Hand-over note, customer visit, feed-axis motor

The customer builds small machining centres and sells them through dealers. They want an AC servo motor to turn the ball screw of a horizontal feed axis directly through a clamping coupling. Dealers must be able to swap it on site. They expect 3,000 a year.

**Output:** 24 N m continuous at 1,500 rpm (3.7 kW), 72 N m peak, 2,000 rpm at most. The coupling puts up to 1,500 N across the shaft at the middle of its extension, and 500 N along it toward the motor.

**Machine side:** 180 mm square flange, 114.3 h7 pilot standing 3.2 mm proud, four M12 screws on a 200 mm circle, put in from the motor's side. The coupling takes a plain 35 mm shaft (+0.01/0), ending 79 mm from the flange face.

**Room:** at most 400 mm behind the flange face and 170 mm above the shaft's centre. Below, and on one side, way covers run past, so nothing may pass the flange's square. Cables may leave on the other side.

**Mass:** no more than 36 kg. It goes in on a hoist.

**Electrical:** their amplifier supplies three phases, 200 V class, 60 A peak. It reads 2,500-line quadrature with index and commutation signals, at 5 V on line-driver pairs. It also has a fault input for a contact that opens on overheating. The axis is horizontal, so nothing drops when power goes.

**Surroundings:** coolant splash, oil mist and fine chips, which clogged the air filters on their last machine. IP65.

**Price:** dealers will pay about €1,500, so our works cost should stay under €650.

The designer's answer:

**1. What the numbers ask**

24 N m at 157 rad/s is 3.77 kW. At 60 A peak the motor must give 72/60 = 1.2 N m per ampere.

The 1,500 N side load acts 56.5 mm ahead of the front bearing's middle, and the bearings stand 239 mm apart. The front bearing therefore carries 1,500 × 295.5/239 = 1,855 N and the rear one 355 N.

**2. Direct drive, with no fan**

- A smaller motor with a 4:1 gearbox would need only 6 N m. It would have to run at 8,000 rpm for the top speed, and would add backlash and a second purchase to a €650 product. Direct drive wins.
- A fan would shrink the motor, but it would draw in the mist and chips that clogged the last filters. The motor cools through its fins and flange.
- The axis is horizontal, so there is no brake.

**3. How much rotor**

A self-cooled rare-earth machine gives roughly 27 N m per litre of rotor. A rotor 90 mm across its magnets and 140 mm long has 0.89 litres, which suits 24 N m. Ferrite magnets have about a third of the remanence. At the same diameter they would need about 420 mm of rotor, more than the whole length allowed.

The rotor has eight poles in four rows of arc magnets. They are glued to a stack of 1 mm sheets and wrapped in a 0.3 mm glass band. The rotor's flux is steady, so the sheets can be plain DC01, which is cheaper than electrical steel. The band runs 0.7 mm from the stator teeth. With 36 slots and eight poles, cogging repeats every 5°. Each row is turned 2.5° from the next, so neighbouring rows oppose each other's main ripple.

Peak torque passes to the shaft through a tang in every sheet: 72 N m at 22.5 mm is 3.2 kN, over 140 mm of stack.

**4. Winding and its heat**

Each coil has nine turns of three 0.9 mm wires, and each phase has two parallel paths. At 19.4 A rated, each path carries 9.7 A in 1.91 mm², or 5.1 A/mm². A normally closed switch in the rear coil heads opens at 140 °C and feeds the amplifier's fault input.

Polyester slot liners and phenolic wedges would cost less, but they usually stand only 130 °C, so the switch would open 10 K too late to protect them. The liners are therefore aramid paper and the wedges glass laminate. Both are class H, for 180 °C, 40 K above the switch.

**5. A frame cut from a bar**

A cast finned frame would need draft on every fin and a mould of its own. An extruded 6063 section needs no draft, only sawing, machining and paint, which serves the price. Its cost is that the fins run along the motor, so in a horizontal motor rising air crosses them.

The tube is 164 mm outside with 15 fins a side. It is shrunk 0.10 to 0.26 mm tight onto the 150 mm stator. At 70 K above room temperature aluminium outgrows steel by 150 × 11e-6 × 70 = 0.12 mm, so the loosest fit lets go. Retaining compound therefore bonds the whole rim. Peak torque loads the bond by only 960 N over 66,000 mm², or 0.015 MPa. A 6 × 4 key clocks the core and backs up the bond.

**6. Hold the shaft at the coupling end**

Fixing the rear bearing would let heat shift the shaft's end at the coupling. The front bearing, a 6208, is the fixed one. A shaft shoulder and a circlip hold its inner ring. A retainer, pulled by four M6 screws from the pilot face, holds its outer ring. The 500 N push runs through circlip, bearing, retainer and screws. With that push, the 1,855 N side load comes to at most 2.1 kN equivalent. Against a catalogue rating of about 30 kN, that gives about 2,900 million turns, or 32,000 hours at 1,500 rpm.

The front shield is cast iron, which grows with heat nearly as the bearing does. Its flange is 11 mm thick, and 16 mm under the M12 heads.

The rear bearing, a 6206, slides in a steel sleeve against a wave spring of about 250 N. Sliding directly in the aluminium housing, it would wear its seat, and the seat would open when hot.

The shaft is C45. Its highest nominal stress is at the 35 mm shoulder. There 1,500 N at 36.5 mm gives 13 MPa of bending and 72 N m gives 8.6 MPa of shear, about 20 MPa combined before notch effects. Even five times that, for a groove as sharp as the circlip's, is 100 MPa, against a fatigue limit of about 250 MPa for C45. The coupling sets the diameter, not strength.

**7. An encoder that follows the shaft**

A disc fixed to the shaft and read from the housing would see its gap change by about 0.2 mm at 70 K, out of 1.1 mm. The encoder instead has two bearings of its own on a hub, and a 0.3 mm spring plate keeps its body from turning. The plate gives along the axis. Its slots allow ±6° of setting to the poles.

The read head gives six single signals, but the amplifier reads pairs. One line-driver chip makes four pairs, so the board carries two.

**8. Keeping coolant out**

- O-rings seal both frame joints and the encoder cover; a lip seal closes the shaft.
- Sponge gaskets sit under the terminal box and its lid. Cast pads stop them at 1.3 mm from 2 mm, a squeeze of 35%, however hard the fitter pulls.
- Eyebolt holes are blind.

**9. Making, at 3,000 a year**

- Front shield: sand cast, then turned, milled and drilled.
- Rear housing: gravity die cast in A356, because its size and cored room suit a permanent mould.
- Encoder cover, terminal box and lid: die cast in A380, with draft and even walls. The lid needs no machining.
- Shaft, sleeve, retainer, balance plates, encoder body, hub and spacer: turned; shaft seats and sleeve are ground.
- Stator and rotor sheets: stamped in progressive dies.
- Stator key and slot wedges: sawn from strip. Slot liners: aramid paper, formed and cut to length.
- Encoder mount: laser cut from hard stainless strip. The two sponge gaskets: die cut.
- Encoder board: FR4, assembled with its read head, header and two line drivers.

Bought: bearings, seals, magnets, wire, insulating papers, wedge strip, band, wave spring, circlip, code disc, read head, line drivers, thermal switch, terminal block, gland, grommet, connector, board header and plug, leads, crimp lugs, eyebolts, dowels, washers and screws.

**10. Cables**

Three 4 mm² phase leads, two switch leads and an earth lead rise through a grommet into the terminal box. The supply enters through an M25 gland on the free side. The encoder harness runs to an M23 connector on the same side. It lies in a loop, so the cover can come off before the plug is pulled.

**11. Assembly and service**

1. Stack, line, wind and impregnate the stator. Heat the frame to 160 °C, shrink it on, and push in the key and dowels.
2. Press the first balance plate, the sheets and the second plate onto the shaft. Glue the magnets, band and balance.
3. Add retainer, bearings and circlip; screw on the front shield.
4. Guide the rotor into the stator and tighten four M8 screws.
5. Fit the rear housing with its sleeve and spring, then the shaft seal.
6. Fit box, terminals and leads.
7. Fit and set the encoder, plug it in, and close the cover and lid. Screw in the eyebolts.

With the motor off the machine and uncoupled, the shaft seal can be changed from the front. The encoder comes out from behind without disturbing the rotor.

**12. Check against the brief**

- Torque, speed and current: to be tested, with a heat run for 24 N m and a magnet check at 72 N m.
- Shaft loads: met for shaft strength, at 100 MPa with notches against 250 MPa. The front bearing's life works out at 32,000 hours; the brief names none.
- Flange, pilot, screw circle and shaft: met: 180 mm square, 114.3 h7 × 3.2 mm, 13.5 mm holes on 200 mm, and 35 +0.01/0 mm ending at 79 mm.
- Length behind the flange: met, 353.5 mm of 400 mm.
- Height above the centre: met, 153.1 mm of 170 mm.
- Underside and closed side: met; the body reaches 88 mm from the centre, inside the flange's 90 mm. The gland and connector need room for their cables on the other side.
- Mass: estimated at 32 kg, to be weighed.
- Hoist: two M8 eyebolts, usually rated 140 kg each for an upright pull; balance and sling angle to be tried.
- Swap on site: to be tried with a dealer. Four M12 screws, the coupling, the M23 plug and six wires in the terminal box come undone.
- Encoder signals: to be tested with the amplifier. The disc carries 2,500 lines with index and commutation tracks.
- Overheating contact: fitted, to be tested. It opens at 140 °C, 40 K below the limit of the class H slot liners and wedges.
- IP65: to be tested. The shaft seal is the most exposed one.
- Works cost: not costed, so €650 stays open until the parts list is priced for 3,000 a year, before release. The extruded frame, the plain steel rotor sheets and the lid cast to size serve it.

Weak spots: a hot frame at the loosest fit relies on bond and key. The heat run must show the winding staying below the switch's 140 °C.

design.py (build123d, millimetres) builds the pieces and their assembly, and ends with product, the parts list, where each made piece names the folder of its shop programs. Its other words: bodies: what moves as one, the first standing still; joins: how the copies of a body hold; joints: a tree, each at 0 in the pose drawn; cables: drawn only; order: each copy with the way it comes from, and how far; show: about six seconds of the product at work; stands: false if it is held, hung or bolted down; mounted: what a wall, door or bench holds; part_of: the larger machine; yearly: how many are made in a year; spec: the ratings, loads, sizes and flows of such a product; drives: what moves each axis; tools: tool points with their payload; tolerances: datums, sizes and fits that matter, by piece. Part 1 of 3:

FILE: design.py
"""Flange-mounted AC servo motor, 180 frame: 3.7 kW, 24 N m at 1500 rpm, 200 V class, IP65."""
import math

from build123d import *


# The flange face is x = 0. Round pieces are built about their own z, which runs along the motor toward the rear.
AXIS_Z = 90
PITCH = {2.5: 0.45, 3: 0.5, 4: 0.7, 5: 0.8, 6: 1, 8: 1.25}  # ISO coarse threads
CLEAR = {2.5: 2.7, 3: 3.4, 4: 4.5, 5: 5.5, 6: 6.6, 8: 9}  # clearance holes
DRILL_POINT = 140
LEAD_IN = 0.5
DRAFT = 1
GASKET_T, GASKET_GAP = 1, 0.8  # small rubber seals, free and fitted
FOAM_T, FOAM_GAP = 2, 1.3  # closed-cell gaskets of the terminal box, free and as the stop pads leave them

# Front shield: servo flange 180, pilot 114.3 h7, four M12 on a 200 circle
FLANGE, FLANGE_T, CORNER_D, CORNER_R, FLANGE_EDGE = 180, 11, 227, 20, 1.5
PILOT_D, PILOT_H = 114.3, 3.2
MOUNT_PCD, MOUNT_D = 200, 13.5
BOLT_PAD_W, BOLT_PAD_T, BOLT_SEAT_D, BOLT_SEAT_T = 30, 17.5, 22, 16
SHIELD_T, SHIELD_D, SHIELD_LOBE_R = 26, 164, 10.5
TIE_PCD, TIE_ANGLE, TIE_CBORE_D, TIE_CBORE = 172, 57.5, 15, 9  # M8 screws into both ends of the frame
RETAINER_PCD, RETAINER_CBORE_D, RETAINER_CBORE = 95, 12, 7.3
SEAL_D, SEAL_W, SEAL_X, SEAL_LIP_D = 58, 8, -2.7, 54  # shaft seal DIN 3760, 40 x 58 x 8
FRONT_BEARING, FRONT_BEARING_X = (40, 80, 18), 8  # 6208
FRONT_RELIEF_D, FRONT_BOSS_D, FRONT_BOSS_T = 70, 108, 25.5
SHIELD_RIB_W, SHIELD_RIB_T, CAST_FILLET = 5, 17, 3
SPIGOT_D, SPIGOT_L, SPIGOT_BORE, SPIGOT_PLAY = 156, 5.5, 147, 0.08
SPIGOT_CORD, SPIGOT_GROOVE_D, SPIGOT_GROOVE_W, SPIGOT_GROOVE_AT = 1.5, 153.6, 2.1, 1.5
DOWEL_D, DOWEL_L, DOWEL_AT, DOWEL_DEPTH = 4, 12, (35, -76.5), 7
DOWEL_PRESS_D, DOWEL_SLIP_D = 3.98, 4.05
RETAINER_D, RETAINER_T, RETAINER_EDGE = 107, 9, 1  # the chamfer keeps it clear of the coil heads

# Frame
FRAME_X, FRAME_L, FRAME_D = SHIELD_T, 168, 164
FRAME_TOP, FRAME_TOP_W, FRAME_LOBE_R, FRAME_BLEND = 86, 87, 9, 4
FIN_PITCH, FIN_TIP, FIN_TAPER, FIN_ROOT_R = 7, 2.2, 1.5, 1.2
SIDE_FINS = dict(zip(range(-5, 8), (86, 87, 88, 88, 88, 88, 88, 88, 88, 87.5, 87, 86, 83)))  # pitches from the middle: reach of the tip
TOP_FINS = {49: 78, 56: 76}  # distance from the middle: reach of the tip
FRAME_VALLEYS = ((37, 53), (133, 143))  # angles between which the mounting bolts pass
FRAME_RAW_BORE, FRAME_STEP_D, FRAME_RECESS = 146, 148, 6
FRAME_BORE = 149.9  # the core stands between a shoulder and the rear spigot, in a bonded shrink fit of 0.1 to 0.26 that is drawn at its loosest
REAR_RECESS_D = SPIGOT_D - 0.05  # opens as the frame shrinks onto the core
STATOR_KEY_W, STATOR_KEY_H, STATOR_KEY_R, STATOR_KEY_PLAY = 6, 4, 75.25, 0.1  # key steel 6 x 4 clocks the core and backs up the shrink fit
STATOR_KEY_ANGLE = 270  # the keyway lies in the thick wall of the bottom flat
TIE_THREAD = 21
EYEBOLTS = ((-36, -33, 52), (36, 33, 138))  # from the frame's middle: along, across, and the turn of the ring's axis
EYE_D, EYE_WIRE, EYE_H, EYE_COLLAR_D, EYE_COLLAR_H, EYE_SHANK = 26, 5.5, 20.5, 16, 7, 12
EYE_THREAD = EYE_SHANK + 2

# Stator: 36 slots, 8 poles, two-layer lap winding in star
CORE_X, CORE_L, STATOR_D, STATOR_BORE = 48, 140, 150, 92
STATOR_SHEET_T, ROTOR_SHEET_T = 0.5, 1
SLOTS, POLES, COIL_SPAN = 36, 8, 4
TOOTH_W, SLOT_MOUTH, SLOT_TOP, SLOT_FLOOR, SLOT_R = 4.2, 2.4, 47, 65, 0.8
NOTCH_R = 0.4
LINER_T = 0.5
LINER_CUFF, WEDGE_T, WEDGE_W, SLOT_PLAY = 3, 1, 3.9, 0.03
INNER_LAYER, OUTER_LAYER, SEPARATOR_W = (48.1, 57.4), (57.7, 64.4), 4.7
HEAD_RISE, NOSE_R, NOSE_W, HEAD_LAYER, HEAD_GAP = 21, 63.5, 6, 6, 1
LINK_D, LINK_ANGLES = 3, {"U": 15, "V": -10, "W": -35, "star": -60}
THERMAL_SWITCH, THERMAL_ANGLE, THERMAL_RISE = (9, 4), 125, 17
HEAD_FLARE, PAPER_T, PAPER_LINE = 13, 0.25, ((58.6, 5.5), (63.2, 13), (63.2, 20.5))  # radius, and rise beyond the core

# Rotor
ROTOR_CORE_D, ROTOR_SEAT_D, ROTOR_PRESS = 82, 45, 0.04
LIGHTENING_D, LIGHTENING_PCD = 8, 61
KEY_W, KEY_DEPTH, TANG_W, TANG_DEPTH = 8, 3, 7.9, 2.5
MAGNET_T, MAGNET_ARC, MAGNET_ROWS, MAGNET_SKEW, GLUE = 4, 38, 4, 2.5, 0.03
BAND_T = 0.3
BALANCE_D, BALANCE_T, BALANCE_PCD, BALANCE_HOLE_D, BALANCE_HOLES = 88, 6, 74, 5, 12
BALANCE_BORE = 44.95  # still tight on the shaft when the rotor is hot

# Shaft: extension 35 x 79, bearing seats k5
SHAFT_D, SHAFT_L, SHAFT_SHOULDER_X, SHAFT_FILLET, SHAFT_CHAMFER = 35, 79, -3, 1.5, 1
CENTRE_D, CENTRE_PILOT_D, CENTRE_PILOT = 6.7, 3.15, 7  # centre hole DIN 332 A 3.15
K5, K5_LIMITS = 0.01, {30: (0.002, 0.011), 40: (0.002, 0.013)}  # as drawn, and the limits of ISO 286 by the bearing's bore
COLLAR_D, REAR_SHANK_D, REAR_NECK_D = 50, 38, 26
CIRCLIP_D, CIRCLIP_GROOVE_D, CIRCLIP_T, CIRCLIP_GROOVE_W = 47, 37.5, 1.75, 1.85  # DIN 471 40
UNDERCUT_W, UNDERCUT = 2, 0.3
STUB_D, STUB_L, STUB_PLAY, STUB_THREAD = 10, 12.5, 0.02, 12

# Rear housing
HOUSING_X, HOUSING_L, HOUSING_D, HOUSING_LOBE_R, HOUSING_EDGE = FRAME_X + FRAME_L, 82, 176, 15.5, 3
HOUSING_PARTING = HOUSING_L - HOUSING_EDGE
BOX_PAD_W, BOX_PAD_TOP, BOX_PAD_CAST, LOBE_BLEND = 91, 86.5, 90, 10
LUG_PCD, LUG_ANGLE, LUG_R, LUG_FROM, LUG_FLARE, LUG_THREAD = 178, 27.5, 8, 58, 30, 12  # tapped M6 from behind for a fan cowl
HOUSING_BORE, END_WALL_Z, REAR_BOSS_Z, REAR_BOSS_D, CORE_DRAFT = 148, 71, 52, 86, 1.5
REAR_BEARING, REAR_BEARING_X, REAR_BEARING_PLAY = (30, 62, 16), 248, 0.06  # 6206; the sleeve's bore closes by 0.03 to 0.05 as it is pressed in
SLEEVE_D, SLEEVE_PRESS, SPRING_GAP, REAR_RELIEF_D, REAR_RELIEF, REAR_HOLE_D = 70, 0.09, 1.6, 50, 1.5, 29
SLEEVE_SEAT_L, SLEEVE_RELIEF_D = 12, 70.5  # the seat ends short of the stiff end wall, which would pinch the bearing
POCKET_Z = REAR_BEARING_X + REAR_BEARING[2] + SPRING_GAP - HOUSING_X
WAVE_SPRING, WAVES, WAVE_SINK = (52, 61, 0.65), 4, 0.2
COVER_SEAT_D, COVER_SEAT_Z, RING_D, RING_BORE, RING_Z = 144, 83.5, 113, 82, 90
RING_CORD, RING_GROOVE_D, RING_GROOVE_W, RING_GROOVE_AT = 2, 109.8, 2.7, 1.5
LEAD_HOLE_D, LEAD_HOLE_Y, LEAD_HOLE_DEPTH = 28, -22, 27
BOND_AT, BOND_BOSS_D, BOND_Z, BOND_THREAD, BOND_TURN = (-54, 20), 14, 58, 9, 65  # earth lead's boss

# Encoder cover
COVER_X, COVER_L, COVER_D, COVER_EDGE = HOUSING_X + COVER_SEAT_Z, 76, 120, 6
COVER_FLANGE_T, COVER_PCD, COVER_THREAD, COVER_END_T, COVER_CORE_D, COVER_BORE_L = 5, 132, 8.5, 3.5, 112, 8
SOCKET_Z, SOCKET_PAD_W, SOCKET_PAD_Y, SOCKET_PAD_L, SOCKET_THREAD = 50, 32, 62, 67, 5  # the tapped holes stay blind
SOCKET_FLANGE, SOCKET_FLANGE_T, SOCKET_HOLES, SOCKET_HOLE_D, SOCKET_TAIL = 28, 3, 22.6, 20, 9  # M23 flange receptacle

# Encoder: 2500 lines with index and commutation tracks
MOUNT_X, WING_T, WING_D, WING_W, WING_PCD, WING_SWING, WING_THREAD = HOUSING_X + RING_Z, 0.3, 108, 52, 96, 6, 8.5
WING_WINDOW_R, WING_WINDOW_W, WING_WINDOW_ARC, WING_BORE = 36, 8, 56, 24
ENCODER_X, ENCODER_D, ENCODER_L, ENCODER_FLOOR, ENCODER_ROOM_D = MOUNT_X + WING_T, 60, 20, 14, 47
ENCODER_BEARING, ENCODER_LIP, ENCODER_LIP_D, SPACER_L, SPACER_BORE = (15, 24, 5), 1.5, 21.5, 2.5, 21.5  # 6802
ENCODER_PCD, ENCODER_THREAD, BOND_PLAY = 38, 6.5, 0.02
ENCODER_NOSE_D, ENCODER_NOSE = 46, 1  # the body stands back from the wings, which give as the shaft grows
HUB_NOSE, HUB_STEP_D, HUB_FLANGE_D, HUB_FLANGE_Z, HUB_BOSS_D, HUB_END, HUB_WEB_Z, HUB_CBORE_D = 3, 17, 26, 15, 16, 19.5, 10, 8
DISC_D, DISC_T, DISC_Z, TRACK_R = 44, 1, 17, 18
BOARD_T, BOARD_BORE, BOARD_PCD, BOARD_THREAD, BOARD_SCREWS = 1.6, 10, 53.5, 7.5, 4
READ_HEAD, HEADER, HEADER_AT, PLUG_H = (5, 5, 0.9), (5, 17.9, 6), -18, 9.5
LINE_DRIVER, LINE_DRIVERS_AT = (6, 9.9, 1.75), ((14, 8), (14, -8))  # SO-16, measured over its leads
STUB_X = ENCODER_X - HUB_NOSE

# Terminal box: its own z points up from the underside of its neck
BOX_X, BOX_L, BOX_NEAR, BOX_FAR, BOX_H = 237.5, 108, -58, 65, 56
RIM_H, RIM_STEP, RIM_R, CORNER_BOSS, CORNER_BOSS_Z, BOX_CHAMFER = 5, 1.7, 4, 12, 37, 11
NECK_L, NECK_W, NECK_H, NECK_R = 70, 82, 5, 8
BOX_WALL, BOX_CORE_DRAFT, INNER_BOSS_R, LID_BOSS_R, LID_THREAD = 3.5, 1.5, 5, 6.5, 13
LID_STOP_D, NECK_STOP_D, STOP_PLAY = 6.8, 10, 0.2  # pads on which the screws pull up
COLUMN_X, FLUTE_X, FLUTE_W, FLOOR_RIB_W = 39.5, 46, 6, 3  # far corners, fluted from behind
LID_SCREWS = (95, 102)
NECK_SCREWS, NECK_THREAD, GROMMET_HOLE_D = (50, 58), 10, 22
BLOCK_Y, BLOCK_SCREWS, FLOOR_BOSS_D, FLOOR_BOSS_Z, FLOOR_THREAD = 12, 82, 10, 18, 9
EARTH_AT, SUPPLY_EARTH_AT = (40, -22), (-26, 52)  # one screw for the housing's lead and one for the supply's
GLAND_D, GLAND_PITCH, GLAND_X, GLAND_Z = 25, 1.5, 14, 30  # M25 x 1.5, in line with way V
GLAND_SEAT_D, GLAND_SEAT_Y, GLAND_PAD_W, GLAND_PAD_Y = 36, 63, 36, 57.5
LID_T, LID_TOP, LID_INSET, LID_SCALLOP_R, LID_SLOPE, LID_WALL = 3, 7, 2, 15, 15, 2.5
LID_PLATE = (58, 52, 1)
BOX_Z = AXIS_Z + BOX_PAD_TOP + FOAM_GAP
LID_Z = BOX_Z + BOX_H + FOAM_GAP

# Terminal block U, V, W, T1, T2
WAYS, WAY_PITCH, BLOCK_SIZE, BLOCK_EAR_T, BARRIER_T, BARRIER_H = 5, 14, (92, 28, 10), 5, 2, 21
BAR_SIZE, BAR_SCREWS, BAR_BOSS = (10, 24, 2), 14, (7, 6)
LUG_T, LUG_L, WASHER_T = 0.8, 16, 0.8
BOND_WASHER, EARTH_WASHER = (4.3, 8, 0.5), (5.3, 10, 0.6)  # DIN 6798 A
PHASE_LEAD_D, EARTH_LEAD_D, SWITCH_LEAD_D, HARNESS_D = 4, 3.6, 1.6, 5


# ---------------------------------------------------------------- helpers
def polar(radius, angle):
    return radius * math.cos(math.radians(angle)), radius * math.sin(math.radians(angle))


def circle_of(pcd, start, count=4):
    return [polar(pcd / 2, start + 360 * k / count) for k in range(count)]


def grid_of(length, width):
    return [(a * length / 2, b * width / 2) for a, b in ((1, 1), (-1, 1), (-1, -1), (1, -1))]


def slope(height, angle=DRAFT):
    return height * math.tan(math.radians(angle))


def half_section(points):
    """The half section of a round piece, from (diameter, z) or (diameter, z, corner radius)."""
    with BuildSketch(Plane.XZ) as section:
        Polygon(*[(p[0] / 2, p[1]) for p in points], align=None)
        for d, z, radius in (p for p in points if len(p) == 3):
            fillet(section.vertices().sort_by_distance((d / 2, z, 0))[0], radius)
    return section.sketch


def ring_section(bore, outside, length, edge=0.0):
    if not edge:
        return half_section([(bore, 0), (outside, 0), (outside, length), (bore, length)])
    return half_section([(bore, edge), (bore + 2 * edge, 0), (outside - 2 * edge, 0), (outside, edge), (outside, length - edge),
                         (outside - 2 * edge, length), (bore + 2 * edge, length), (bore, length - edge)])


def tap_drill(size):
    return round(size - PITCH[size] + 0.001, 1 if size > 2.5 else 2)


def drill_depth(size, thread):
    """Full diameter of the tap drill: one and a half pitches past the thread."""
    return round(thread + 1.5 * PITCH[size] + 0.1, 1)


def drill_tip(d):
    return d / 2 / math.tan(math.radians(DRILL_POINT / 2))


def tapped_hole(size, thread):
    """A blind tapped hole, from z = 0 downward."""
    core, deep = tap_drill(size), drill_depth(size, thread)
    with BuildPart() as hole:
        revolve(half_section([(0, 0), (size, 0), (size, -thread), (core, -thread), (core, -deep), (0, -deep - drill_tip(core))]), Axis.Z)
    return hole.part


def blind_hole(d, depth):
    with BuildPart() as hole:
        revolve(half_section([(0, 0), (d, 0), (d, -depth), (0, -depth - drill_tip(d))]), Axis.Z)
    return hole.part


def edges_at(shape, z):
    return shape.edges().filter_by(lambda e: all(abs(e.position_at(t).Z - z) < 1e-4 for t in (0, 0.5, 1)))


def inside_corners(builder):
    """The corners of a sketch's outline at which it has a notch."""
    face = builder.sketch_local.faces()[0]
    edges = face.outer_wire().edges()
    corners = []
    for corner in face.outer_wire().vertices():
        at = Vector(corner)
        ways = [e % 0 if (e @ 0 - at).length < 1e-5 else -(e % 1) for e in edges if min((e @ 0 - at).length, (e @ 1 - at).length) < 1e-5]
        between = sum(ways, Vector())
        if len(ways) == 2 and between.length > 0.05 and not face.is_inside(at + between.normalized() * 0.05):
            corners.append(corner)
    return ShapeList(corners)


def on_circle(corners, d):
    return corners.filter_by(lambda v: abs(math.hypot(v.X, v.Y) - d / 2) < 0.01)


def facing_front(z):
    return Location((0, 0, z), (0, 180, 0))


def at_front(points, z):
    """Places for holes that enter a face which looks toward -z."""
    return [Pos(x, y) * facing_front(z) for x, y in points]


def at_rear(points, z):
    return [Pos(x, y, z) for x, y in points]


def spigot_profile(face, way):
    """The spigot that centres a casting in the frame, from its end to the seating face."""
    d, end = SPIGOT_D - SPIGOT_PLAY, face + way * SPIGOT_L
    near, far = face + way * SPIGOT_GROOVE_AT, face + way * (SPIGOT_GROOVE_AT + SPIGOT_GROOVE_W)
    return [(d - 2 * LEAD_IN, end), (d, end - way * LEAD_IN), (d, far), (SPIGOT_GROOVE_D, far), (SPIGOT_GROOVE_D, near), (d, near), (d, face)]


TIE_HOLES = circle_of(TIE_PCD, TIE_ANGLE)
MOUNT_HOLES = circle_of(MOUNT_PCD, 45)
RETAINER_HOLES = circle_of(RETAINER_PCD, 0)
LUG_HOLES = circle_of(LUG_PCD, LUG_ANGLE)
COVER_HOLES = circle_of(COVER_PCD, 45)
WING_HOLES = circle_of(WING_PCD, 0, 2)
ENCODER_HOLES = circle_of(ENCODER_PCD, 45)
BOARD_HOLES = circle_of(BOARD_PCD, 45, BOARD_SCREWS)
REAR_DOWEL_AT = (-DOWEL_AT[0], -DOWEL_AT[1])
LID_HOLES = grid_of(*LID_SCREWS)
NECK_HOLES = grid_of(*NECK_SCREWS)
BLOCK_HOLES = [(side * BLOCK_SCREWS / 2, BLOCK_Y) for side in (1, -1)]
FLOOR_HOLES = [*BLOCK_HOLES, EARTH_AT, SUPPLY_EARTH_AT]
FLOOR_RIB_ANGLES = (0, 180, 0, 90)  # from each boss to its wall
SOCKET_HOLES_AT = grid_of(SOCKET_HOLES, SOCKET_HOLES)
BOX_Y = (BOX_NEAR + BOX_FAR) / 2


# ---------------------------------------------------------------- front shield
SHIELD_FRONT = [(PILOT_D - 2 * LEAD_IN, -PILOT_H), (PILOT_D, LEAD_IN - PILOT_H), (PILOT_D, 0)]
SEAL_BORE = [(SEAL_D + 2 * LEAD_IN, -PILOT_H), (SEAL_D, LEAD_IN - PILOT_H), (SEAL_D, SEAL_X + SEAL_W), (SEAL_LIP_D, SEAL_X + SEAL_W)]
FRONT_BEARING_BORE = [(FRONT_BEARING[1] + 2 * LEAD_IN, FRONT_BOSS_T), (FRONT_BEARING[1], FRONT_BOSS_T - LEAD_IN), (FRONT_BEARING[1], FRONT_BEARING_X),
                      (FRONT_RELIEF_D, FRONT_BEARING_X), (FRONT_RELIEF_D, FRONT_BEARING_X - 0.5), (SEAL_LIP_D, FRONT_BEARING_X - 0.5)]


def flange_outline(stock=0.0):
    with BuildSketch() as outline:
        Rectangle(FLANGE + 2 * stock, FLANGE + 2 * stock)
        Circle(CORNER_D / 2 + stock, mode=Mode.INTERSECT)
        fillet(outline.vertices(), CORNER_R + stock)
    return outline.sketch


def shield_back(stock=0.0):
    """The cast back of the shield on a round plate: a ring that follows the frame, bolt pads, bearing boss and ribs."""
    top, plate, pad = SHIELD_T + SPIGOT_L + stock, CORNER_D / 2 + 10, (CORNER_D - SHIELD_D) / 2 + 10
    with BuildPart() as pads:
        Cylinder(plate, FLANGE_T, align=(Align.CENTER, Align.CENTER, Align.MIN))
        with BuildSketch(Plane.XY.offset(FLANGE_T)):
            with PolarLocations(CORNER_D / 2 + 1 - pad / 2, 4, 45):
                RectangleRounded(pad, BOLT_PAD_W, 8)
        extrude(amount=BOLT_PAD_T - FLANGE_T, taper=3)
        fillet(edges_at(pads, BOLT_PAD_T), 2.5)
        fillet(edges_at(pads, FLANGE_T).filter_by(lambda e: e.length < plate), CAST_FILLET)
    with BuildSketch() as flat:
        with Locations((-FRAME_TOP_W / 2, 0)):
            Rectangle(FRAME_TOP_W / 2 + TIE_HOLES[0][0] + SHIELD_LOBE_R, FRAME_TOP, align=(Align.MIN, Align.MIN))
        near, far = flat.vertices().group_by(Axis.Y)[-1].sort_by(Axis.X)
        fillet(far, SHIELD_LOBE_R)
        fillet(flat.vertices().sort_by_distance(near)[0], CAST_FILLET)
    with BuildPart() as back:
        Cylinder(plate, FLANGE_T, align=(Align.CENTER, Align.CENTER, Align.MIN))
        with BuildSketch(Plane.XY.offset(FLANGE_T)) as ring:
            Circle(SHIELD_D / 2)
            with PolarLocations(0, 2):
                add(flat.sketch)
            with Locations(*TIE_HOLES[1::2]):
                Circle(SHIELD_LOBE_R)
            fillet(on_circle(inside_corners(ring), SHIELD_D), FRAME_BLEND)
        extrude(amount=SHIELD_T + stock - FLANGE_T, taper=1.5 * DRAFT)
        fillet(edges_at(back, FLANGE_T).filter_by(lambda e: math.hypot(*tuple(e @ 0)[:2]) < plate - 1), CAST_FILLET)
        add(pads.part)
        revolve(half_section([(0, SHIELD_T - 1), (SPIGOT_D + 2 * stock + 0.4, SHIELD_T - 1), (SPIGOT_D + 2 * stock, top), (0, top)]), Axis.Z)
        lean = 2 * slope(top - FLANGE_T, 2 * DRAFT)
        revolve(half_section([(0, top), (0, FRONT_BOSS_T + stock), (FRONT_BOSS_D, FRONT_BOSS_T + stock),
                              (FRONT_BOSS_D + 2 * slope(FRONT_BOSS_T + stock - FLANGE_T, 2 * DRAFT), FLANGE_T, CAST_FILLET),
                              (SPIGOT_BORE + 2 * slope(stock, 2 * DRAFT) - lean, FLANGE_T, CAST_FILLET),
                              (SPIGOT_BORE + 2 * slope(stock, 2 * DRAFT), top)]), Axis.Z, mode=Mode.SUBTRACT)
        with BuildSketch(Plane.XY.offset(FLANGE_T - 1)):
            with PolarLocations((FRONT_BOSS_D + SPIGOT_BORE) / 4, 4, 45):
                Rectangle((SPIGOT_BORE - FRONT_BOSS_D) / 2 + 4, SHIELD_RIB_W + 1)
        extrude(amount=SHIELD_RIB_T - FLANGE_T + 1, taper=3)
    return back.part


def make_front_shield():
    with BuildPart() as shield:
        extrude(flange_outline(), SHIELD_T + SPIGOT_L, dir=(0, 0, 1))
        chamfer(edges_at(shield, 0), FLANGE_EDGE)
        add(shield_back(), mode=Mode.INTERSECT)
        revolve(half_section([(0, -PILOT_H), *SHIELD_FRONT, (0, 0)]), Axis.Z)
        revolve(half_section([(CORNER_D, SHIELD_T), *spigot_profile(SHIELD_T, 1)[::-1], (CORNER_D, SHIELD_T + SPIGOT_L)]), Axis.Z, mode=Mode.SUBTRACT)
        revolve(half_section([(0, -PILOT_H), *SEAL_BORE, *FRONT_BEARING_BORE[::-1], (0, FRONT_BOSS_T)]), Axis.Z, mode=Mode.SUBTRACT)
        with Locations(*at_rear(MOUNT_HOLES, BOLT_SEAT_T)):
            CounterBoreHole(MOUNT_D / 2, BOLT_SEAT_D / 2, 0.001)
        with Locations(*at_front(TIE_HOLES, 0)):
            CounterBoreHole(CLEAR[8] / 2, TIE_CBORE_D / 2, TIE_CBORE)
        with Locations(*at_front(RETAINER_HOLES, -PILOT_H)):
            CounterBoreHole(CLEAR[6] / 2, RETAINER_CBORE_D / 2, RETAINER_CBORE)
        with Locations((*DOWEL_AT, SHIELD_T)):
            add(blind_hole(DOWEL_SLIP_D, DOWEL_DEPTH), mode=Mode.SUBTRACT)
    return shield.part


def make_retainer():
    with BuildPart() as retainer:
        revolve(ring_section(FRONT_RELIEF_D, RETAINER_D, RETAINER_T, RETAINER_EDGE), Axis.Z)
        with Locations(*RETAINER_HOLES):
            Hole(6 / 2)
    return retainer.part


# ---------------------------------------------------------------- frame
CORE_Z = CORE_X - FRAME_X
FRAME_FRONT_BORE = [(SPIGOT_D + 2 * LEAD_IN, 0), (SPIGOT_D, 2 * LEAD_IN), (SPIGOT_D, FRAME_RECESS), (FRAME_STEP_D, FRAME_RECESS)]
FRAME_REAR_BORE = [(REAR_RECESS_D + 2 * LEAD_IN, FRAME_L), (REAR_RECESS_D, FRAME_L - 2 * LEAD_IN), (REAR_RECESS_D, FRAME_L - FRAME_RECESS),
                   (FRAME_BORE + 2 * LEAD_IN, FRAME_L - FRAME_RECESS), (FRAME_BORE, FRAME_L - FRAME_RECESS - LEAD_IN), (FRAME_BORE, CORE_Z), (FRAME_STEP_D, CORE_Z)]
KEYWAY_W, KEYWAY_FLOOR = STATOR_KEY_W + STATOR_KEY_PLAY, STATOR_KEY_R + STATOR_KEY_H / 2 + 2 * STATOR_KEY_PLAY
STATOR_KEY_L = FRAME_L - 2 * FRAME_RECESS
EYE_HOLES = [(across, FRAME_TOP, FRAME_L / 2 + along) for along, across, turn in EYEBOLTS]


def fin_section(offset, reach):
    """A tapered fin with a round tip, along +x at that offset."""
    root, r = math.sqrt((FRAME_D / 2 - 4) ** 2 - offset ** 2), FIN_TIP / 2
    wide = r + slope(reach - root, FIN_TAPER)
    with BuildSketch() as fin:
        with BuildLine():
            flanks = Polyline((reach - r, offset + r), (root, offset + wide), (root, offset - wide), (reach - r, offset - r))
            ThreePointArc(flanks @ 1, (reach, offset), flanks @ 0)
        make_face()
    return fin.sketch


def frame_section():
    """The extruded section: a tube with two flat faces, four screw lobes and fifteen fins a side."""
    with BuildSketch() as section:
        Circle(FRAME_D / 2)
        RectangleRounded(FRAME_TOP_W, 2 * FRAME_TOP, 1)
        with Locations(*TIE_HOLES):
            Circle(FRAME_LOBE_R)
        with PolarLocations(0, 2):
            for step, reach in SIDE_FINS.items():
                add(fin_section(step * FIN_PITCH, reach))
            for offset, reach in TOP_FINS.items():
                add(fin_section(offset, reach), rotation=90)
            with Locations((TIE_HOLES[3][0] - 1, TIE_HOLES[3][1] + FRAME_LOBE_R)):
                Rectangle(FRAME_LOBE_R + 3, 3)  # web between the lobe and the fin beside it
        valleys = lambda v: any(a < math.degrees(math.atan2(v.Y, v.X)) % 180 < b for a, b in FRAME_VALLEYS)
        fillet(on_circle(inside_corners(section), FRAME_D).filter_by(valleys), FRAME_BLEND)
        fillet(on_circle(inside_corners(section), FRAME_D), FIN_ROOT_R)
    return section.sketch


def make_frame():
    with BuildPart() as frame:
        extrude(frame_section(), FRAME_L, dir=(0, 0, 1))
        revolve(half_section([(0, 0), *FRAME_FRONT_BORE, *FRAME_REAR_BORE[::-1], (0, FRAME_L)]), Axis.Z, mode=Mode.SUBTRACT)
        with Locations(*at_front(TIE_HOLES, 0), *at_rear(TIE_HOLES, FRAME_L)):
            add(tapped_hole(8, TIE_THREAD), mode=Mode.SUBTRACT)
        with Locations(*at_front([DOWEL_AT], 0), *at_rear([REAR_DOWEL_AT], FRAME_L)):
            add(blind_hole(DOWEL_PRESS_D, DOWEL_DEPTH), mode=Mode.SUBTRACT)
        with Locations(*[Location(at, (-90, 0, 0)) for at in EYE_HOLES]):
            add(tapped_hole(8, EYE_THREAD), mode=Mode.SUBTRACT)
        Box(KEYWAY_FLOOR, KEYWAY_W, FRAME_L, rotation=(0, 0, STATOR_KEY_ANGLE), align=(Align.MIN, Align.CENTER, Align.MIN), mode=Mode.SUBTRACT)
    return frame.part


def make_stator_key():
    """Lies half in the frame and half in the core, shut in between the two spigots."""
    with BuildPart() as key:
        with BuildSketch():
            Rectangle(STATOR_KEY_H, STATOR_KEY_W)
        extrude(amount=STATOR_KEY_L)
    return key.part


def make_eyebolt():
    with BuildPart() as bolt:
        revolve(half_section([(0, -EYE_SHANK), (7, -EYE_SHANK), (8, 0.5 - EYE_SHANK), (8, 0), (EYE_COLLAR_D, 0), (EYE_COLLAR_D, EYE_COLLAR_H, 1.5),
                              (EYE_WIRE, EYE_COLLAR_H + 1.5), (0, EYE_COLLAR_H + 1.5)]), Axis.Z)
        with Locations((0, 0, EYE_H)):
            Torus(EYE_D / 2, EYE_WIRE / 2, rotation=(0, 90, 0))
    return bolt.part


# ---------------------------------------------------------------- stator
def slot_half(x):
    """Half the slot's width between parallel teeth, at x from the axis."""
    half = math.pi / SLOTS
    return x * math.tan(half) - TOOTH_W / 2 / math.cos(half)


SLOT_SIDE = [(STATOR_BORE / 2 - 1, SLOT_MOUTH / 2), (SLOT_TOP, SLOT_MOUTH / 2), (SLOT_TOP, slot_half(SLOT_TOP)), (SLOT_FLOOR, slot_half(SLOT_FLOOR))]
WEDGE_AT = SLOT_TOP + SLOT_PLAY + WEDGE_T / 2
LINER_TOP, LINER_FLOOR = SLOT_TOP + WEDGE_T + 2 * SLOT_PLAY, SLOT_FLOOR - SLOT_PLAY
LINER_L = CORE_L + 2 * LINER_CUFF
SEPARATOR_AT = (INNER_LAYER[1] + OUTER_LAYER[0]) / 2


def stator_notch():
    """Clocks the sheets in the stack, and takes the key."""
    floor = STATOR_KEY_R - STATOR_KEY_H / 2 - 2 * STATOR_KEY_PLAY
    with BuildSketch() as notch:
        with Locations((floor, 0)):
            RectangleRounded(STATOR_D / 2 + 1 - floor, KEYWAY_W, NOTCH_R, align=(Align.MIN, Align.CENTER))
    return notch.sketch


def make_stator_sheet():
    with BuildSketch() as slot:
        Polygon(*[(x, -y) for x, y in SLOT_SIDE], *SLOT_SIDE[::-1], align=None)
        fillet(slot.vertices().group_by(Axis.X)[-1], SLOT_R)
    with BuildPart() as sheet:
        with BuildSketch():
            Circle(STATOR_D / 2)
            Circle(STATOR_BORE / 2, mode=Mode.SUBTRACT)
            with PolarLocations(0, SLOTS):
                add(slot.sketch, mode=Mode.SUBTRACT)
            add(stator_notch(), mode=Mode.SUBTRACT)
        extrude(amount=STATOR_SHEET_T)
    return sheet.part


def liner_outline(inset):
    """The slot's flanks and floor, moved in by inset, and open toward the bore."""
    side, floor = SLOT_PLAY + inset, LINER_FLOOR - inset
    half = lambda x: slot_half(x) - side / math.cos(math.pi / SLOTS)
    with BuildSketch() as outline:
        Polygon((LINER_TOP, -half(LINER_TOP)), (floor, -half(floor)), (floor, half(floor)), (LINER_TOP, half(LINER_TOP)), align=None)
        fillet(outline.vertices().group_by(Axis.X)[-1], SLOT_R - inset)
    return outline.sketch


def make_slot_liner():
    with BuildPart() as liner:
        extrude(liner_outline(0), LINER_L, dir=(0, 0, 1))
        extrude(liner_outline(LINER_T), LINER_L, dir=(0, 0, 1), mode=Mode.SUBTRACT)
    return liner.part


def make_slot_wedge():
    with BuildPart() as wedge:
        with BuildSketch():
            Rectangle(WEDGE_T, WEDGE_W)
        extrude(amount=LINER_L)
    return wedge.part


def make_slot_separator():
    """Parts the two coil sides of a slot, which may belong to different phases."""
    with BuildPart() as separator:
        with BuildSketch():
            Rectangle(PAPER_T, SEPARATOR_W)
        extrude(amount=LINER_L)
    return separator.part


def bundle_section(angle, z, inner, outer, width=None):
    """The wire bundle of a coil, cut across at z: it fills its layer of the slot, or has that width in the head."""
    near, far = ((width / 2,) * 2) if width else (slot_half(r) - LINER_T - 2 * SLOT_PLAY for r in (inner, outer))
    with BuildSketch(Plane.XY.offset(z).rotated((0, 0, angle))) as section:
        Polygon((inner, -near), (outer, -far), (outer, far), (inner, near), align=None)
        chamfer(section.vertices(), 0.7)
    return section.sketch


def make_coil():
    """Nine turns of three 0.9 wires, from the inner layer of one slot to the outer layer of the fourth slot on; z = 0 is the middle of the core."""
    span, start, top = COIL_SPAN * 360 / SLOTS, CORE_L / 2 + LINER_CUFF + 0.5, CORE_L / 2 + HEAD_RISE
    flare = CORE_L / 2 + HEAD_FLARE
    head_inner = (NOSE_R - HEAD_GAP / 2 - HEAD_LAYER, NOSE_R - HEAD_GAP / 2)
    head_outer = (NOSE_R + HEAD_GAP / 2, NOSE_R + HEAD_GAP / 2 + HEAD_LAYER)
    with BuildPart() as coil:
        for slot, way, layer, head in ((0, 1, INNER_LAYER, head_inner), (span, -1, OUTER_LAYER, head_outer)):
            rows = [(slot, start, *layer), (slot + way * span / 4, flare, *head, NOSE_W + 2), (span / 2, top, *head, NOSE_W)]
            sections = [bundle_section(a, -z, *rest) for a, z, *rest in rows[::-1]] + [bundle_section(*row) for row in rows]
            for pair in zip(sections, sections[1:]):
                loft(pair, ruled=True)
        for end in (1, -1):
            bend = Axis((*polar(NOSE_R, span / 2), end * top), (*polar(end, span / 2 + 90), 0))
            revolve(bundle_section(span / 2, end * top, *head_inner, NOSE_W), bend, 180)
    return coil.part


NOSE_X = CORE_X + CORE_L + HEAD_RISE


def link_place(name):
    """Radius of a link ring, and its distance behind the noses' centres."""
    back, out = polar(HEAD_GAP / 2 + HEAD_LAYER + LINK_D / 2, LINK_ANGLES[name])
    return NOSE_R + out, back


def make_link(name):
    """Sleeved jumpers that join the coils of one phase, or the star point, laced round the rear head."""
    with BuildPart() as link:
        Torus(link_place(name)[0], LINK_D / 2)
    return link.part


def make_phase_paper():
    """Lies between the two layers of a coil head; z = 0 is the core's end."""
    with BuildPart() as paper:
        revolve(half_section([(2 * r, z) for r, z in PAPER_LINE] + [(2 * (r + PAPER_T), z) for r, z in PAPER_LINE[::-1]]), Axis.Z)
    return paper.part


def make_thermal_switch():
    with BuildPart() as switch:
        revolve(half_section([(0, 0), (THERMAL_SWITCH[0], 0, 1), (*THERMAL_SWITCH, 1), (0, THERMAL_SWITCH[1])]), Axis.Z)
    return switch.part


# ---------------------------------------------------------------- rotor
BALANCE_X = (CORE_X - BALANCE_T, CORE_X + CORE_L)
SEAT_END = BALANCE_X[1] + BALANCE_T + 2
FRONT_SHOULDER = FRONT_BEARING_X + FRONT_BEARING[2]
REAR_JOURNAL_END = REAR_BEARING_X + REAR_BEARING[2] + 1
SHAFT_END = STUB_X + STUB_L
KEY_START = CORE_X - 1
FRONT_JOURNAL_D, REAR_JOURNAL_D = FRONT_BEARING[0] + K5, REAR_BEARING[0] + K5
SEAT_D, STUB_FIT_D = ROTOR_SEAT_D + ROTOR_PRESS, STUB_D - STUB_PLAY
SHAFT_PROFILE = [(SHAFT_D - 2 * SHAFT_CHAMFER, -SHAFT_L), (SHAFT_D, SHAFT_CHAMFER - SHAFT_L), (SHAFT_D, SHAFT_SHOULDER_X, SHAFT_FILLET),
                 (FRONT_JOURNAL_D - 2 * LEAD_IN, SHAFT_SHOULDER_X), (FRONT_JOURNAL_D, SHAFT_SHOULDER_X + 2 * LEAD_IN), (FRONT_JOURNAL_D, FRONT_SHOULDER),
                 (COLLAR_D, FRONT_SHOULDER), (COLLAR_D, BALANCE_X[0]), (SEAT_D, BALANCE_X[0]), (SEAT_D, SEAT_END - 2 * LEAD_IN), (SEAT_D - 2 * LEAD_IN, SEAT_END),
                 (REAR_SHANK_D, SEAT_END, 1), (REAR_SHANK_D, REAR_BEARING_X), (REAR_JOURNAL_D, REAR_BEARING_X), (REAR_JOURNAL_D, REAR_JOURNAL_END - LEAD_IN),
                 (REAR_JOURNAL_D - 2 * LEAD_IN, REAR_JOURNAL_END), (REAR_NECK_D, REAR_JOURNAL_END, 1), (REAR_NECK_D, STUB_X), (STUB_FIT_D, STUB_X),
                 (STUB_FIT_D, SHAFT_END - LEAD_IN), (STUB_FIT_D - 2 * LEAD_IN, SHAFT_END)]
CIRCLIP_GROOVE = (CIRCLIP_GROOVE_D, FRONT_BEARING_X - CIRCLIP_GROOVE_W, CIRCLIP_GROOVE_W)  # diameter, front edge, width
FRONT_UNDERCUT = (FRONT_BEARING[0] - 2 * UNDERCUT, FRONT_SHOULDER - UNDERCUT_W, UNDERCUT_W)
REAR_UNDERCUTS = [(d - 2 * UNDERCUT, x, UNDERCUT_W) for d, x in ((ROTOR_SEAT_D, BALANCE_X[0]), (REAR_BEARING[0], REAR_BEARING_X), (STUB_D, STUB_X))]
REAR_CENTRE_D = 6


def centre_depth(d):
    """Depth of a 60 degree centre's point, for that diameter at the face."""
    return d / 2 / math.tan(math.radians(30))


def make_shaft():
    with BuildPart() as shaft:
        revolve(half_section([(0, -SHAFT_L), *SHAFT_PROFILE, (0, SHAFT_END)]), Axis.Z)
        for d, x, width in (CIRCLIP_GROOVE, FRONT_UNDERCUT, *REAR_UNDERCUTS):
            revolve(half_section([(d, x), (COLLAR_D + 1, x), (COLLAR_D + 1, x + width), (d, x + width)]), Axis.Z, mode=Mode.SUBTRACT)
        with BuildSketch(Plane.YZ.offset(ROTOR_SEAT_D / 2 - KEY_DEPTH)):
            with Locations((0, (KEY_START + SEAT_END) / 2)):
                SlotCenterToCenter(SEAT_END - KEY_START, KEY_W, rotation=90)
        extrude(amount=KEY_DEPTH + 1, mode=Mode.SUBTRACT)
        for place, d in ((facing_front(-SHAFT_L), CENTRE_D), (Pos(0, 0, SHAFT_END), REAR_CENTRE_D)):
            with Locations(place):
                Cone(0, d / 2, centre_depth(d), align=(Align.CENTER, Align.CENTER, Align.MAX), mode=Mode.SUBTRACT)
        with Locations(facing_front(-SHAFT_L)):
            add(blind_hole(CENTRE_PILOT_D, CENTRE_PILOT), mode=Mode.SUBTRACT)
        with Locations((0, 0, SHAFT_END)):
            add(tapped_hole(4, STUB_THREAD), mode=Mode.SUBTRACT)
    return shaft.part


def rotor_bore():
    with BuildSketch() as bore:
        Circle(ROTOR_SEAT_D / 2)
        with Locations((ROTOR_SEAT_D / 2, 0)):
            RectangleRounded(2 * TANG_DEPTH, TANG_W, 0.5, mode=Mode.SUBTRACT)  # the tang that drives the shaft
    return bore.sketch


def make_rotor_sheet():
    with BuildPart() as sheet:
        with BuildSketch():
            Circle(ROTOR_CORE_D / 2)
            add(rotor_bore(), mode=Mode.SUBTRACT)
            with PolarLocations(LIGHTENING_PCD / 2, POLES):
                Circle(LIGHTENING_D / 2, mode=Mode.SUBTRACT)
        extrude(amount=ROTOR_SHEET_T)
    return sheet.part


MAGNET_L = CORE_L / MAGNET_ROWS
MAGNET_D = ROTOR_CORE_D + 2 * MAGNET_T


def make_magnet():
    with BuildPart() as magnet:
        revolve(ring_section(ROTOR_CORE_D + 2 * GLUE, MAGNET_D, MAGNET_L - 2 * GLUE), Axis.Z, MAGNET_ARC)
    return magnet.part


def make_rotor_band():
    with BuildPart() as band:
        revolve(ring_section(MAGNET_D, MAGNET_D + 2 * BAND_T, CORE_L), Axis.Z)
    return band.part


def make_balance_plate():
    with BuildPart() as plate:
        revolve(ring_section(BALANCE_BORE, BALANCE_D, BALANCE_T, LEAD_IN), Axis.Z)
        with Locations(*circle_of(BALANCE_PCD, 0, BALANCE_HOLES)):
            Hole(BALANCE_HOLE_D / 2)  # take the balancing putty
    return plate.part


def bearing_inside(size):
    """Shoulder of the inner ring, shoulder of the outer ring, ball circle and ball of a deep-groove bearing."""
    bore, outside, width = size
    return bore + 0.32 * (outside - bore), bore + 0.7 * (outside - bore), (bore + outside) / 2, 0.3 * (outside - bore)


def make_inner_ring(size):
    (bore, outside, width), (inner, outer, circle, ball) = size, bearing_inside(size)
    with BuildPart() as ring:
        revolve(ring_section(bore, inner, width, width / 25), Axis.Z)
        with Locations((0, 0, width / 2)):
            Torus(circle / 2, ball / 2 + 0.02, mode=Mode.SUBTRACT)
    return ring.part


def make_outer_ring(size):
    (bore, outside, width), (inner, outer, circle, ball) = size, bearing_inside(size)
    edge, sunk, lip = width / 25, width / 25, inner + 0.06
    with BuildPart() as ring:
        revolve(half_section([(lip, sunk), (outer, sunk), (outer, 0), (outside - 2 * edge, 0), (outside, edge), (outside, width - edge), (outside - 2 * edge, width),
                              (outer, width), (outer, width - sunk), (lip, width - sunk), (lip, width - 3 * sunk), (outer, width - 3 * sunk), (outer, 3 * sunk), (lip, 3 * sunk)]), Axis.Z)
        with Locations((0, 0, width / 2)):
            Torus(circle / 2, ball / 2)
    return ring.part


def make_circlip():
    with BuildPart() as clip:
        with BuildSketch():
            with Locations((-0.8, 0)):
                Circle(CIRCLIP_D / 2 - 0.5)
            with Locations(*[polar(CIRCLIP_D / 2 - 1.5, side * 12) for side in (1, -1)]):
                Circle(3)
                Circle(1.25, mode=Mode.SUBTRACT)
            Circle(CIRCLIP_GROOVE_D / 2, mode=Mode.SUBTRACT)
            Rectangle(CIRCLIP_D, 4, align=(Align.MIN, Align.CENTER), mode=Mode.SUBTRACT)
        extrude(amount=CIRCLIP_T)
    return clip.part


def make_shaft_seal():
    """Its lip is drawn as it comes, 0.3 inside the shaft's face."""
    shaft = FRONT_BEARING[0]
    with BuildPart() as seal:
        revolve(half_section([(shaft + 0.6, 0.8), (shaft + 7, 0.8), (shaft + 8, 1.6), (SEAL_D - 6, 1.6), (SEAL_D - 5, 0), (SEAL_D - 1, 0), (SEAL_D, 0.5),
                              (SEAL_D, SEAL_W - 0.8), (SEAL_D - 1, SEAL_W), (SEAL_D - 4, SEAL_W), (SEAL_D - 4, 3), (shaft + 4.5, 3), (shaft + 4.5, 7),
                              (shaft + 1.5, 7), (shaft - 0.6, 5.8), (shaft + 1.8, 3)]), Axis.Z)
    return seal.part


def make_wave_spring():
    """Drawn as fitted, a little into the bearing and the housing; z = 0 is its middle."""
    bore, outside, t = WAVE_SPRING
    wave = (SPRING_GAP - t) / 2 + WAVE_SINK
    with BuildPart() as spring:
        for angle in range(0, 351, 10):
            with BuildSketch(Plane.XZ.rotated((0, 0, angle))):
                with Locations(((bore + outside) / 4, wave * math.sin(math.radians(WAVES * angle)))):
                    Rectangle((outside - bore) / 2, t)
        loft()
    return spring.part


def make_o_ring(bore, cord):
    with BuildPart() as ring:
        Torus((bore + cord) / 2, cord / 2)
    return ring.part


# ---------------------------------------------------------------- rear housing
RING_FIT_D = RING_D - SPIGOT_PLAY
RING_GROOVE_Z = COVER_SEAT_Z + RING_GROOVE_AT
RING_PROFILE = [(RING_FIT_D - 2 * LEAD_IN, RING_Z), (RING_FIT_D, RING_Z - LEAD_IN), (RING_FIT_D, RING_GROOVE_Z + RING_GROOVE_W), (RING_GROOVE_D, RING_GROOVE_Z + RING_GROOVE_W),
                (RING_GROOVE_D, RING_GROOVE_Z), (RING_FIT_D, RING_GROOVE_Z), (RING_FIT_D, COVER_SEAT_Z)]
SLEEVE_BORE = [(SLEEVE_D + 2 * LEAD_IN, REAR_BOSS_Z), (SLEEVE_D, REAR_BOSS_Z + LEAD_IN), (SLEEVE_D, POCKET_Z), (REAR_RELIEF_D, POCKET_Z),
               (REAR_RELIEF_D, POCKET_Z + REAR_RELIEF), (REAR_HOLE_D, POCKET_Z + REAR_RELIEF)]
BOX_PAD_Z = BOX_X - HOUSING_X
NECK_HOLES_ON_PAD = [(y, BOX_PAD_TOP, BOX_PAD_Z + x) for x, y in NECK_HOLES]
SLEEVE_L, SLEEVE_SEAT_END = POCKET_Z - REAR_BOSS_Z, REAR_BOSS_Z + SLEEVE_SEAT_L


def housing_outline():
    """The barrel at the parting line, with its screw lobes and the pad for the terminal box."""
    with BuildSketch(Plane.XY.offset(HOUSING_PARTING)) as outline:
        Circle(HOUSING_D / 2)
        with Locations(*TIE_HOLES):
            Circle(HOUSING_LOBE_R)
        with Locations((0, BOX_PAD_CAST / 2)):
            RectangleRounded(BOX_PAD_W, BOX_PAD_CAST, 5)
        fillet(inside_corners(outline), LOBE_BLEND)
    return outline.sketch


def housing_casting(stock=0.0):
    """The housing as cast, with that much stock on the faces that are machined."""
    front, boss, seat, ring = -SPIGOT_L - stock, REAR_BOSS_Z - stock, COVER_SEAT_Z + stock, RING_Z + stock
    with BuildSketch(Plane.XY.offset(HOUSING_PARTING)) as pear:
        with BuildLine():
            tip, foot = polar(LUG_R, 90 - LUG_FLARE), (-LUG_R, LUG_R / math.cos(math.radians(LUG_FLARE)) + slope(LUG_R, LUG_FLARE))
            flanks = Polyline(tip, foot, (foot[0], -foot[1]), (tip[0], -tip[1]))
            ThreePointArc(flanks @ 1, (LUG_R, 0), flanks @ 0)
        make_face()
        fillet(pear.vertices().group_by(Axis.X)[0], HOUSING_EDGE)
    with BuildPart() as lug:
        extrude(pear.sketch, HOUSING_PARTING - LUG_FROM, dir=(0, 0, -1), taper=1.5 * DRAFT)
        extrude(pear.sketch, HOUSING_EDGE, dir=(0, 0, 1), taper=3)
        fillet(edges_at(lug, LUG_FROM), 1)
        fillet(edges_at(lug, HOUSING_L), 2)
    with BuildPart() as casting:
        extrude(housing_outline(), HOUSING_PARTING, dir=(0, 0, -1), taper=DRAFT)
        extrude(housing_outline(), HOUSING_EDGE, dir=(0, 0, 1), taper=3)
        fillet(edges_at(casting, 0) + edges_at(casting, HOUSING_L), HOUSING_EDGE - 0.5)
        with PolarLocations(LUG_PCD / 2, 4, LUG_ANGLE):
            add(lug.part)
        revolve(half_section([(0, front), (SPIGOT_D + 2 * stock, front), (SPIGOT_D + 2 * stock + 0.6, 1), (0, 1)]), Axis.Z)
        revolve(half_section([(COVER_SEAT_D, HOUSING_L), (COVER_SEAT_D - 2 * slope(seat - HOUSING_L, 10), seat), (RING_D + 2 * stock + 0.6, seat), (RING_D + 2 * stock, ring),
                              (RING_BORE + 2 * slope(ring - HOUSING_L, 3), ring), (RING_BORE, HOUSING_L)]), Axis.Z)
        revolve(half_section([(0, front), (HOUSING_BORE + 2 * slope(stock, CORE_DRAFT), front), (HOUSING_BORE - 2 * slope(END_WALL_Z + SPIGOT_L, CORE_DRAFT), END_WALL_Z, 5),
                              (REAR_BOSS_D + 2 * slope(END_WALL_Z - REAR_BOSS_Z, 2), END_WALL_Z, 5), (REAR_BOSS_D - 2 * slope(stock, 2), boss), (0, boss)]), Axis.Z, mode=Mode.SUBTRACT)
        with Locations((*BOND_AT, BOND_Z - stock)):
            Cone(BOND_BOSS_D / 2 - slope(stock, 3), BOND_BOSS_D / 2 + slope(END_WALL_Z + 1 - BOND_Z, 3), END_WALL_Z + 1 - BOND_Z + stock,
                 align=(Align.CENTER, Align.CENTER, Align.MIN))
    return casting.part

def make_rear_housing():
    with BuildPart() as housing:
        add(housing_casting())
        revolve(half_section([(HOUSING_D, 0), *spigot_profile(0, -1)[::-1], (HOUSING_D, -SPIGOT_L)]), Axis.Z, mode=Mode.SUBTRACT)
        revolve(half_section([(COVER_SEAT_D, RING_Z), *RING_PROFILE, (COVER_SEAT_D, COVER_SEAT_Z)]), Axis.Z, mode=Mode.SUBTRACT)
        revolve(half_section([(0, REAR_BOSS_Z), *SLEEVE_BORE, (REAR_HOLE_D, RING_Z), (0, RING_Z)]), Axis.Z, mode=Mode.SUBTRACT)
        revolve(half_section([(0, SLEEVE_SEAT_END), (SLEEVE_RELIEF_D, SLEEVE_SEAT_END), (SLEEVE_RELIEF_D, POCKET_Z), (0, POCKET_Z)]), Axis.Z, mode=Mode.SUBTRACT)
        split(bisect_by=Plane.XZ.offset(-BOX_PAD_TOP), keep=Keep.TOP)
        with Locations(*at_rear(TIE_HOLES, HOUSING_L)):
            CounterBoreHole(CLEAR[8] / 2, TIE_CBORE_D / 2, TIE_CBORE)
        with Locations(*at_rear(LUG_HOLES, HOUSING_L)):
            add(tapped_hole(6, LUG_THREAD), mode=Mode.SUBTRACT)
        with Locations(*at_rear(COVER_HOLES, COVER_SEAT_Z)):
            add(tapped_hole(4, COVER_THREAD), mode=Mode.SUBTRACT)
        with Locations(*at_rear(WING_HOLES, RING_Z)):
            add(tapped_hole(4, WING_THREAD), mode=Mode.SUBTRACT)
        with Locations(*at_front([BOND_AT], BOND_Z)):
            add(tapped_hole(4, BOND_THREAD), mode=Mode.SUBTRACT)
        with Locations(*at_front([REAR_DOWEL_AT], 0)):
            add(blind_hole(DOWEL_SLIP_D, DOWEL_DEPTH), mode=Mode.SUBTRACT)
        with Locations(*[Location(at, (-90, 0, 0)) for at in NECK_HOLES_ON_PAD]):
            add(tapped_hole(5, NECK_THREAD), mode=Mode.SUBTRACT)
        with BuildSketch(Plane.XZ.offset(-BOX_PAD_TOP)):
            with Locations((LEAD_HOLE_Y, BOX_PAD_Z)):
                Circle(LEAD_HOLE_D / 2)
        extrude(amount=LEAD_HOLE_DEPTH, mode=Mode.SUBTRACT)
    return housing.part


def make_bearing_sleeve():
    with BuildPart() as sleeve:
        revolve(ring_section(REAR_BEARING[1] + REAR_BEARING_PLAY, SLEEVE_D + SLEEVE_PRESS, SLEEVE_L, LEAD_IN), Axis.Z)
    return sleeve.part


# ---------------------------------------------------------------- encoder
ENCODER_BORE = [(ENCODER_ROOM_D, ENCODER_L), (ENCODER_ROOM_D, ENCODER_FLOOR), (ENCODER_BEARING[1] + 2 * LEAD_IN, ENCODER_FLOOR),
                (ENCODER_BEARING[1] + BOND_PLAY, ENCODER_FLOOR - LEAD_IN), (ENCODER_BEARING[1] + BOND_PLAY, ENCODER_LIP), (ENCODER_LIP_D, ENCODER_LIP)]
ENCODER_FRONT = [(ENCODER_NOSE_D, 0), (ENCODER_NOSE_D, ENCODER_NOSE), (ENCODER_D - 2 * LEAD_IN, ENCODER_NOSE), (ENCODER_D, ENCODER_NOSE + LEAD_IN)]
HUB_D = ENCODER_BEARING[0] - BOND_PLAY
HUB_FRONT = [(HUB_D - 2 * LEAD_IN, -HUB_NOSE), (HUB_D, LEAD_IN - HUB_NOSE), (HUB_D, ENCODER_FLOOR), (HUB_STEP_D, ENCODER_FLOOR), (HUB_STEP_D, HUB_FLANGE_Z),
             (HUB_FLANGE_D, HUB_FLANGE_Z), (HUB_FLANGE_D, DISC_Z)]
HUB_REAR = [(HUB_BOSS_D - 2 * LEAD_IN, HUB_END), (HUB_BOSS_D, HUB_END - LEAD_IN), (HUB_BOSS_D, DISC_Z), (HUB_FLANGE_D, DISC_Z)]
HUB_BORE = [(STUB_D + 2 * LEAD_IN, -HUB_NOSE), (STUB_D, LEAD_IN - HUB_NOSE), (STUB_D, HUB_WEB_Z), (CLEAR[4], HUB_WEB_Z)]
SPACER_D = ENCODER_BEARING[1] - 0.1


def make_encoder_body():
    with BuildPart() as body:
        revolve(half_section([(ENCODER_LIP_D, 0), *ENCODER_FRONT, (ENCODER_D, ENCODER_L), *ENCODER_BORE]), Axis.Z)
        with Locations(*at_front(ENCODER_HOLES, 0)):
            add(tapped_hole(3, ENCODER_THREAD), mode=Mode.SUBTRACT)
        with Locations(*at_rear(BOARD_HOLES, ENCODER_L)):
            add(tapped_hole(2.5, BOARD_THREAD), mode=Mode.SUBTRACT)
    return body.part


def make_encoder_hub():
    with BuildPart() as hub:
        revolve(half_section([*HUB_FRONT, *HUB_REAR[-2::-1], (HUB_CBORE_D, HUB_END), (HUB_CBORE_D, HUB_FLANGE_Z), (CLEAR[4], HUB_FLANGE_Z), *HUB_BORE[::-1]]), Axis.Z)
    return hub.part


def make_encoder_spacer():
    with BuildPart() as spacer:
        revolve(ring_section(SPACER_BORE, SPACER_D, SPACER_L), Axis.Z)
    return spacer.part


def make_code_disc():
    with BuildPart() as disc:
        revolve(ring_section(HUB_BOSS_D + 2 * GLUE, DISC_D, DISC_T), Axis.Z)
    return disc.part


def wing_outline():
    """A spring plate that is stiff in torsion and gives along the axis; its arc slots let the encoder be turned to the poles."""
    with BuildSketch() as outline:
        Circle(WING_D / 2)
        Rectangle(WING_D + 1, WING_W, mode=Mode.INTERSECT)
        fillet(outline.vertices().filter_by(lambda v: abs(v.Y) > 1), 3)
        Circle(WING_BORE / 2, mode=Mode.SUBTRACT)
        with Locations(*ENCODER_HOLES):
            Circle(CLEAR[3] / 2, mode=Mode.SUBTRACT)
        for side in (0, 180):
            for radius, arc, width in ((WING_WINDOW_R, WING_WINDOW_ARC, WING_WINDOW_W), (WING_PCD / 2, 2 * WING_SWING, CLEAR[4])):
                SlotArc(Edge.make_three_point_arc(*[polar(radius, side + k * arc / 2) for k in (-1, 0, 1)]), width, mode=Mode.SUBTRACT)
    return outline.sketch


def make_encoder_mount():
    with BuildPart() as mount:
        extrude(wing_outline(), WING_T, dir=(0, 0, 1))
    return mount.part


def make_encoder_board():
    with BuildPart() as board:
        with BuildSketch():
            Circle(ENCODER_D / 2)
            Circle(BOARD_BORE / 2, mode=Mode.SUBTRACT)
            with Locations(*BOARD_HOLES):
                Circle(CLEAR[2.5] / 2, mode=Mode.SUBTRACT)
        extrude(amount=BOARD_T)
    return board.part


def make_read_head():
    with BuildPart() as chip:
        Box(*READ_HEAD, align=(Align.CENTER, Align.CENTER, Align.MAX))
    return chip.part


def make_line_driver():
    with BuildPart() as driver:
        Box(*LINE_DRIVER, align=(Align.CENTER, Align.CENTER, Align.MIN))
    return driver.part


def plug_section(play):
    with BuildSketch() as section:
        Rectangle(HEADER[0] - 1 - play, HEADER[1] - 1.2 - play)
        Rectangle(HEADER[0] / 2, 3 - play, align=(Align.MIN, Align.CENTER))  # key
    return section.sketch


def make_board_header():
    with BuildPart() as header:
        Box(*HEADER, align=(Align.CENTER, Align.CENTER, Align.MIN))
        extrude(Pos(0, 0, 1.5) * plug_section(0), HEADER[2], mode=Mode.SUBTRACT)
    return header.part


def make_board_plug():
    with BuildPart() as plug:
        extrude(Pos(0, 0, 1.5) * plug_section(0), HEADER[2] - 1.5)
        with Locations((0, 0, HEADER[2])):
            Box(*HEADER[:2], PLUG_H - HEADER[2], align=(Align.CENTER, Align.CENTER, Align.MIN))
    return plug.part


# ---------------------------------------------------------------- encoder cover
COVER_BORE = [(RING_D + 2 * LEAD_IN, 0), (RING_D, 2 * LEAD_IN), (RING_D, COVER_BORE_L), (COVER_CORE_D - 1, COVER_BORE_L + 1)]
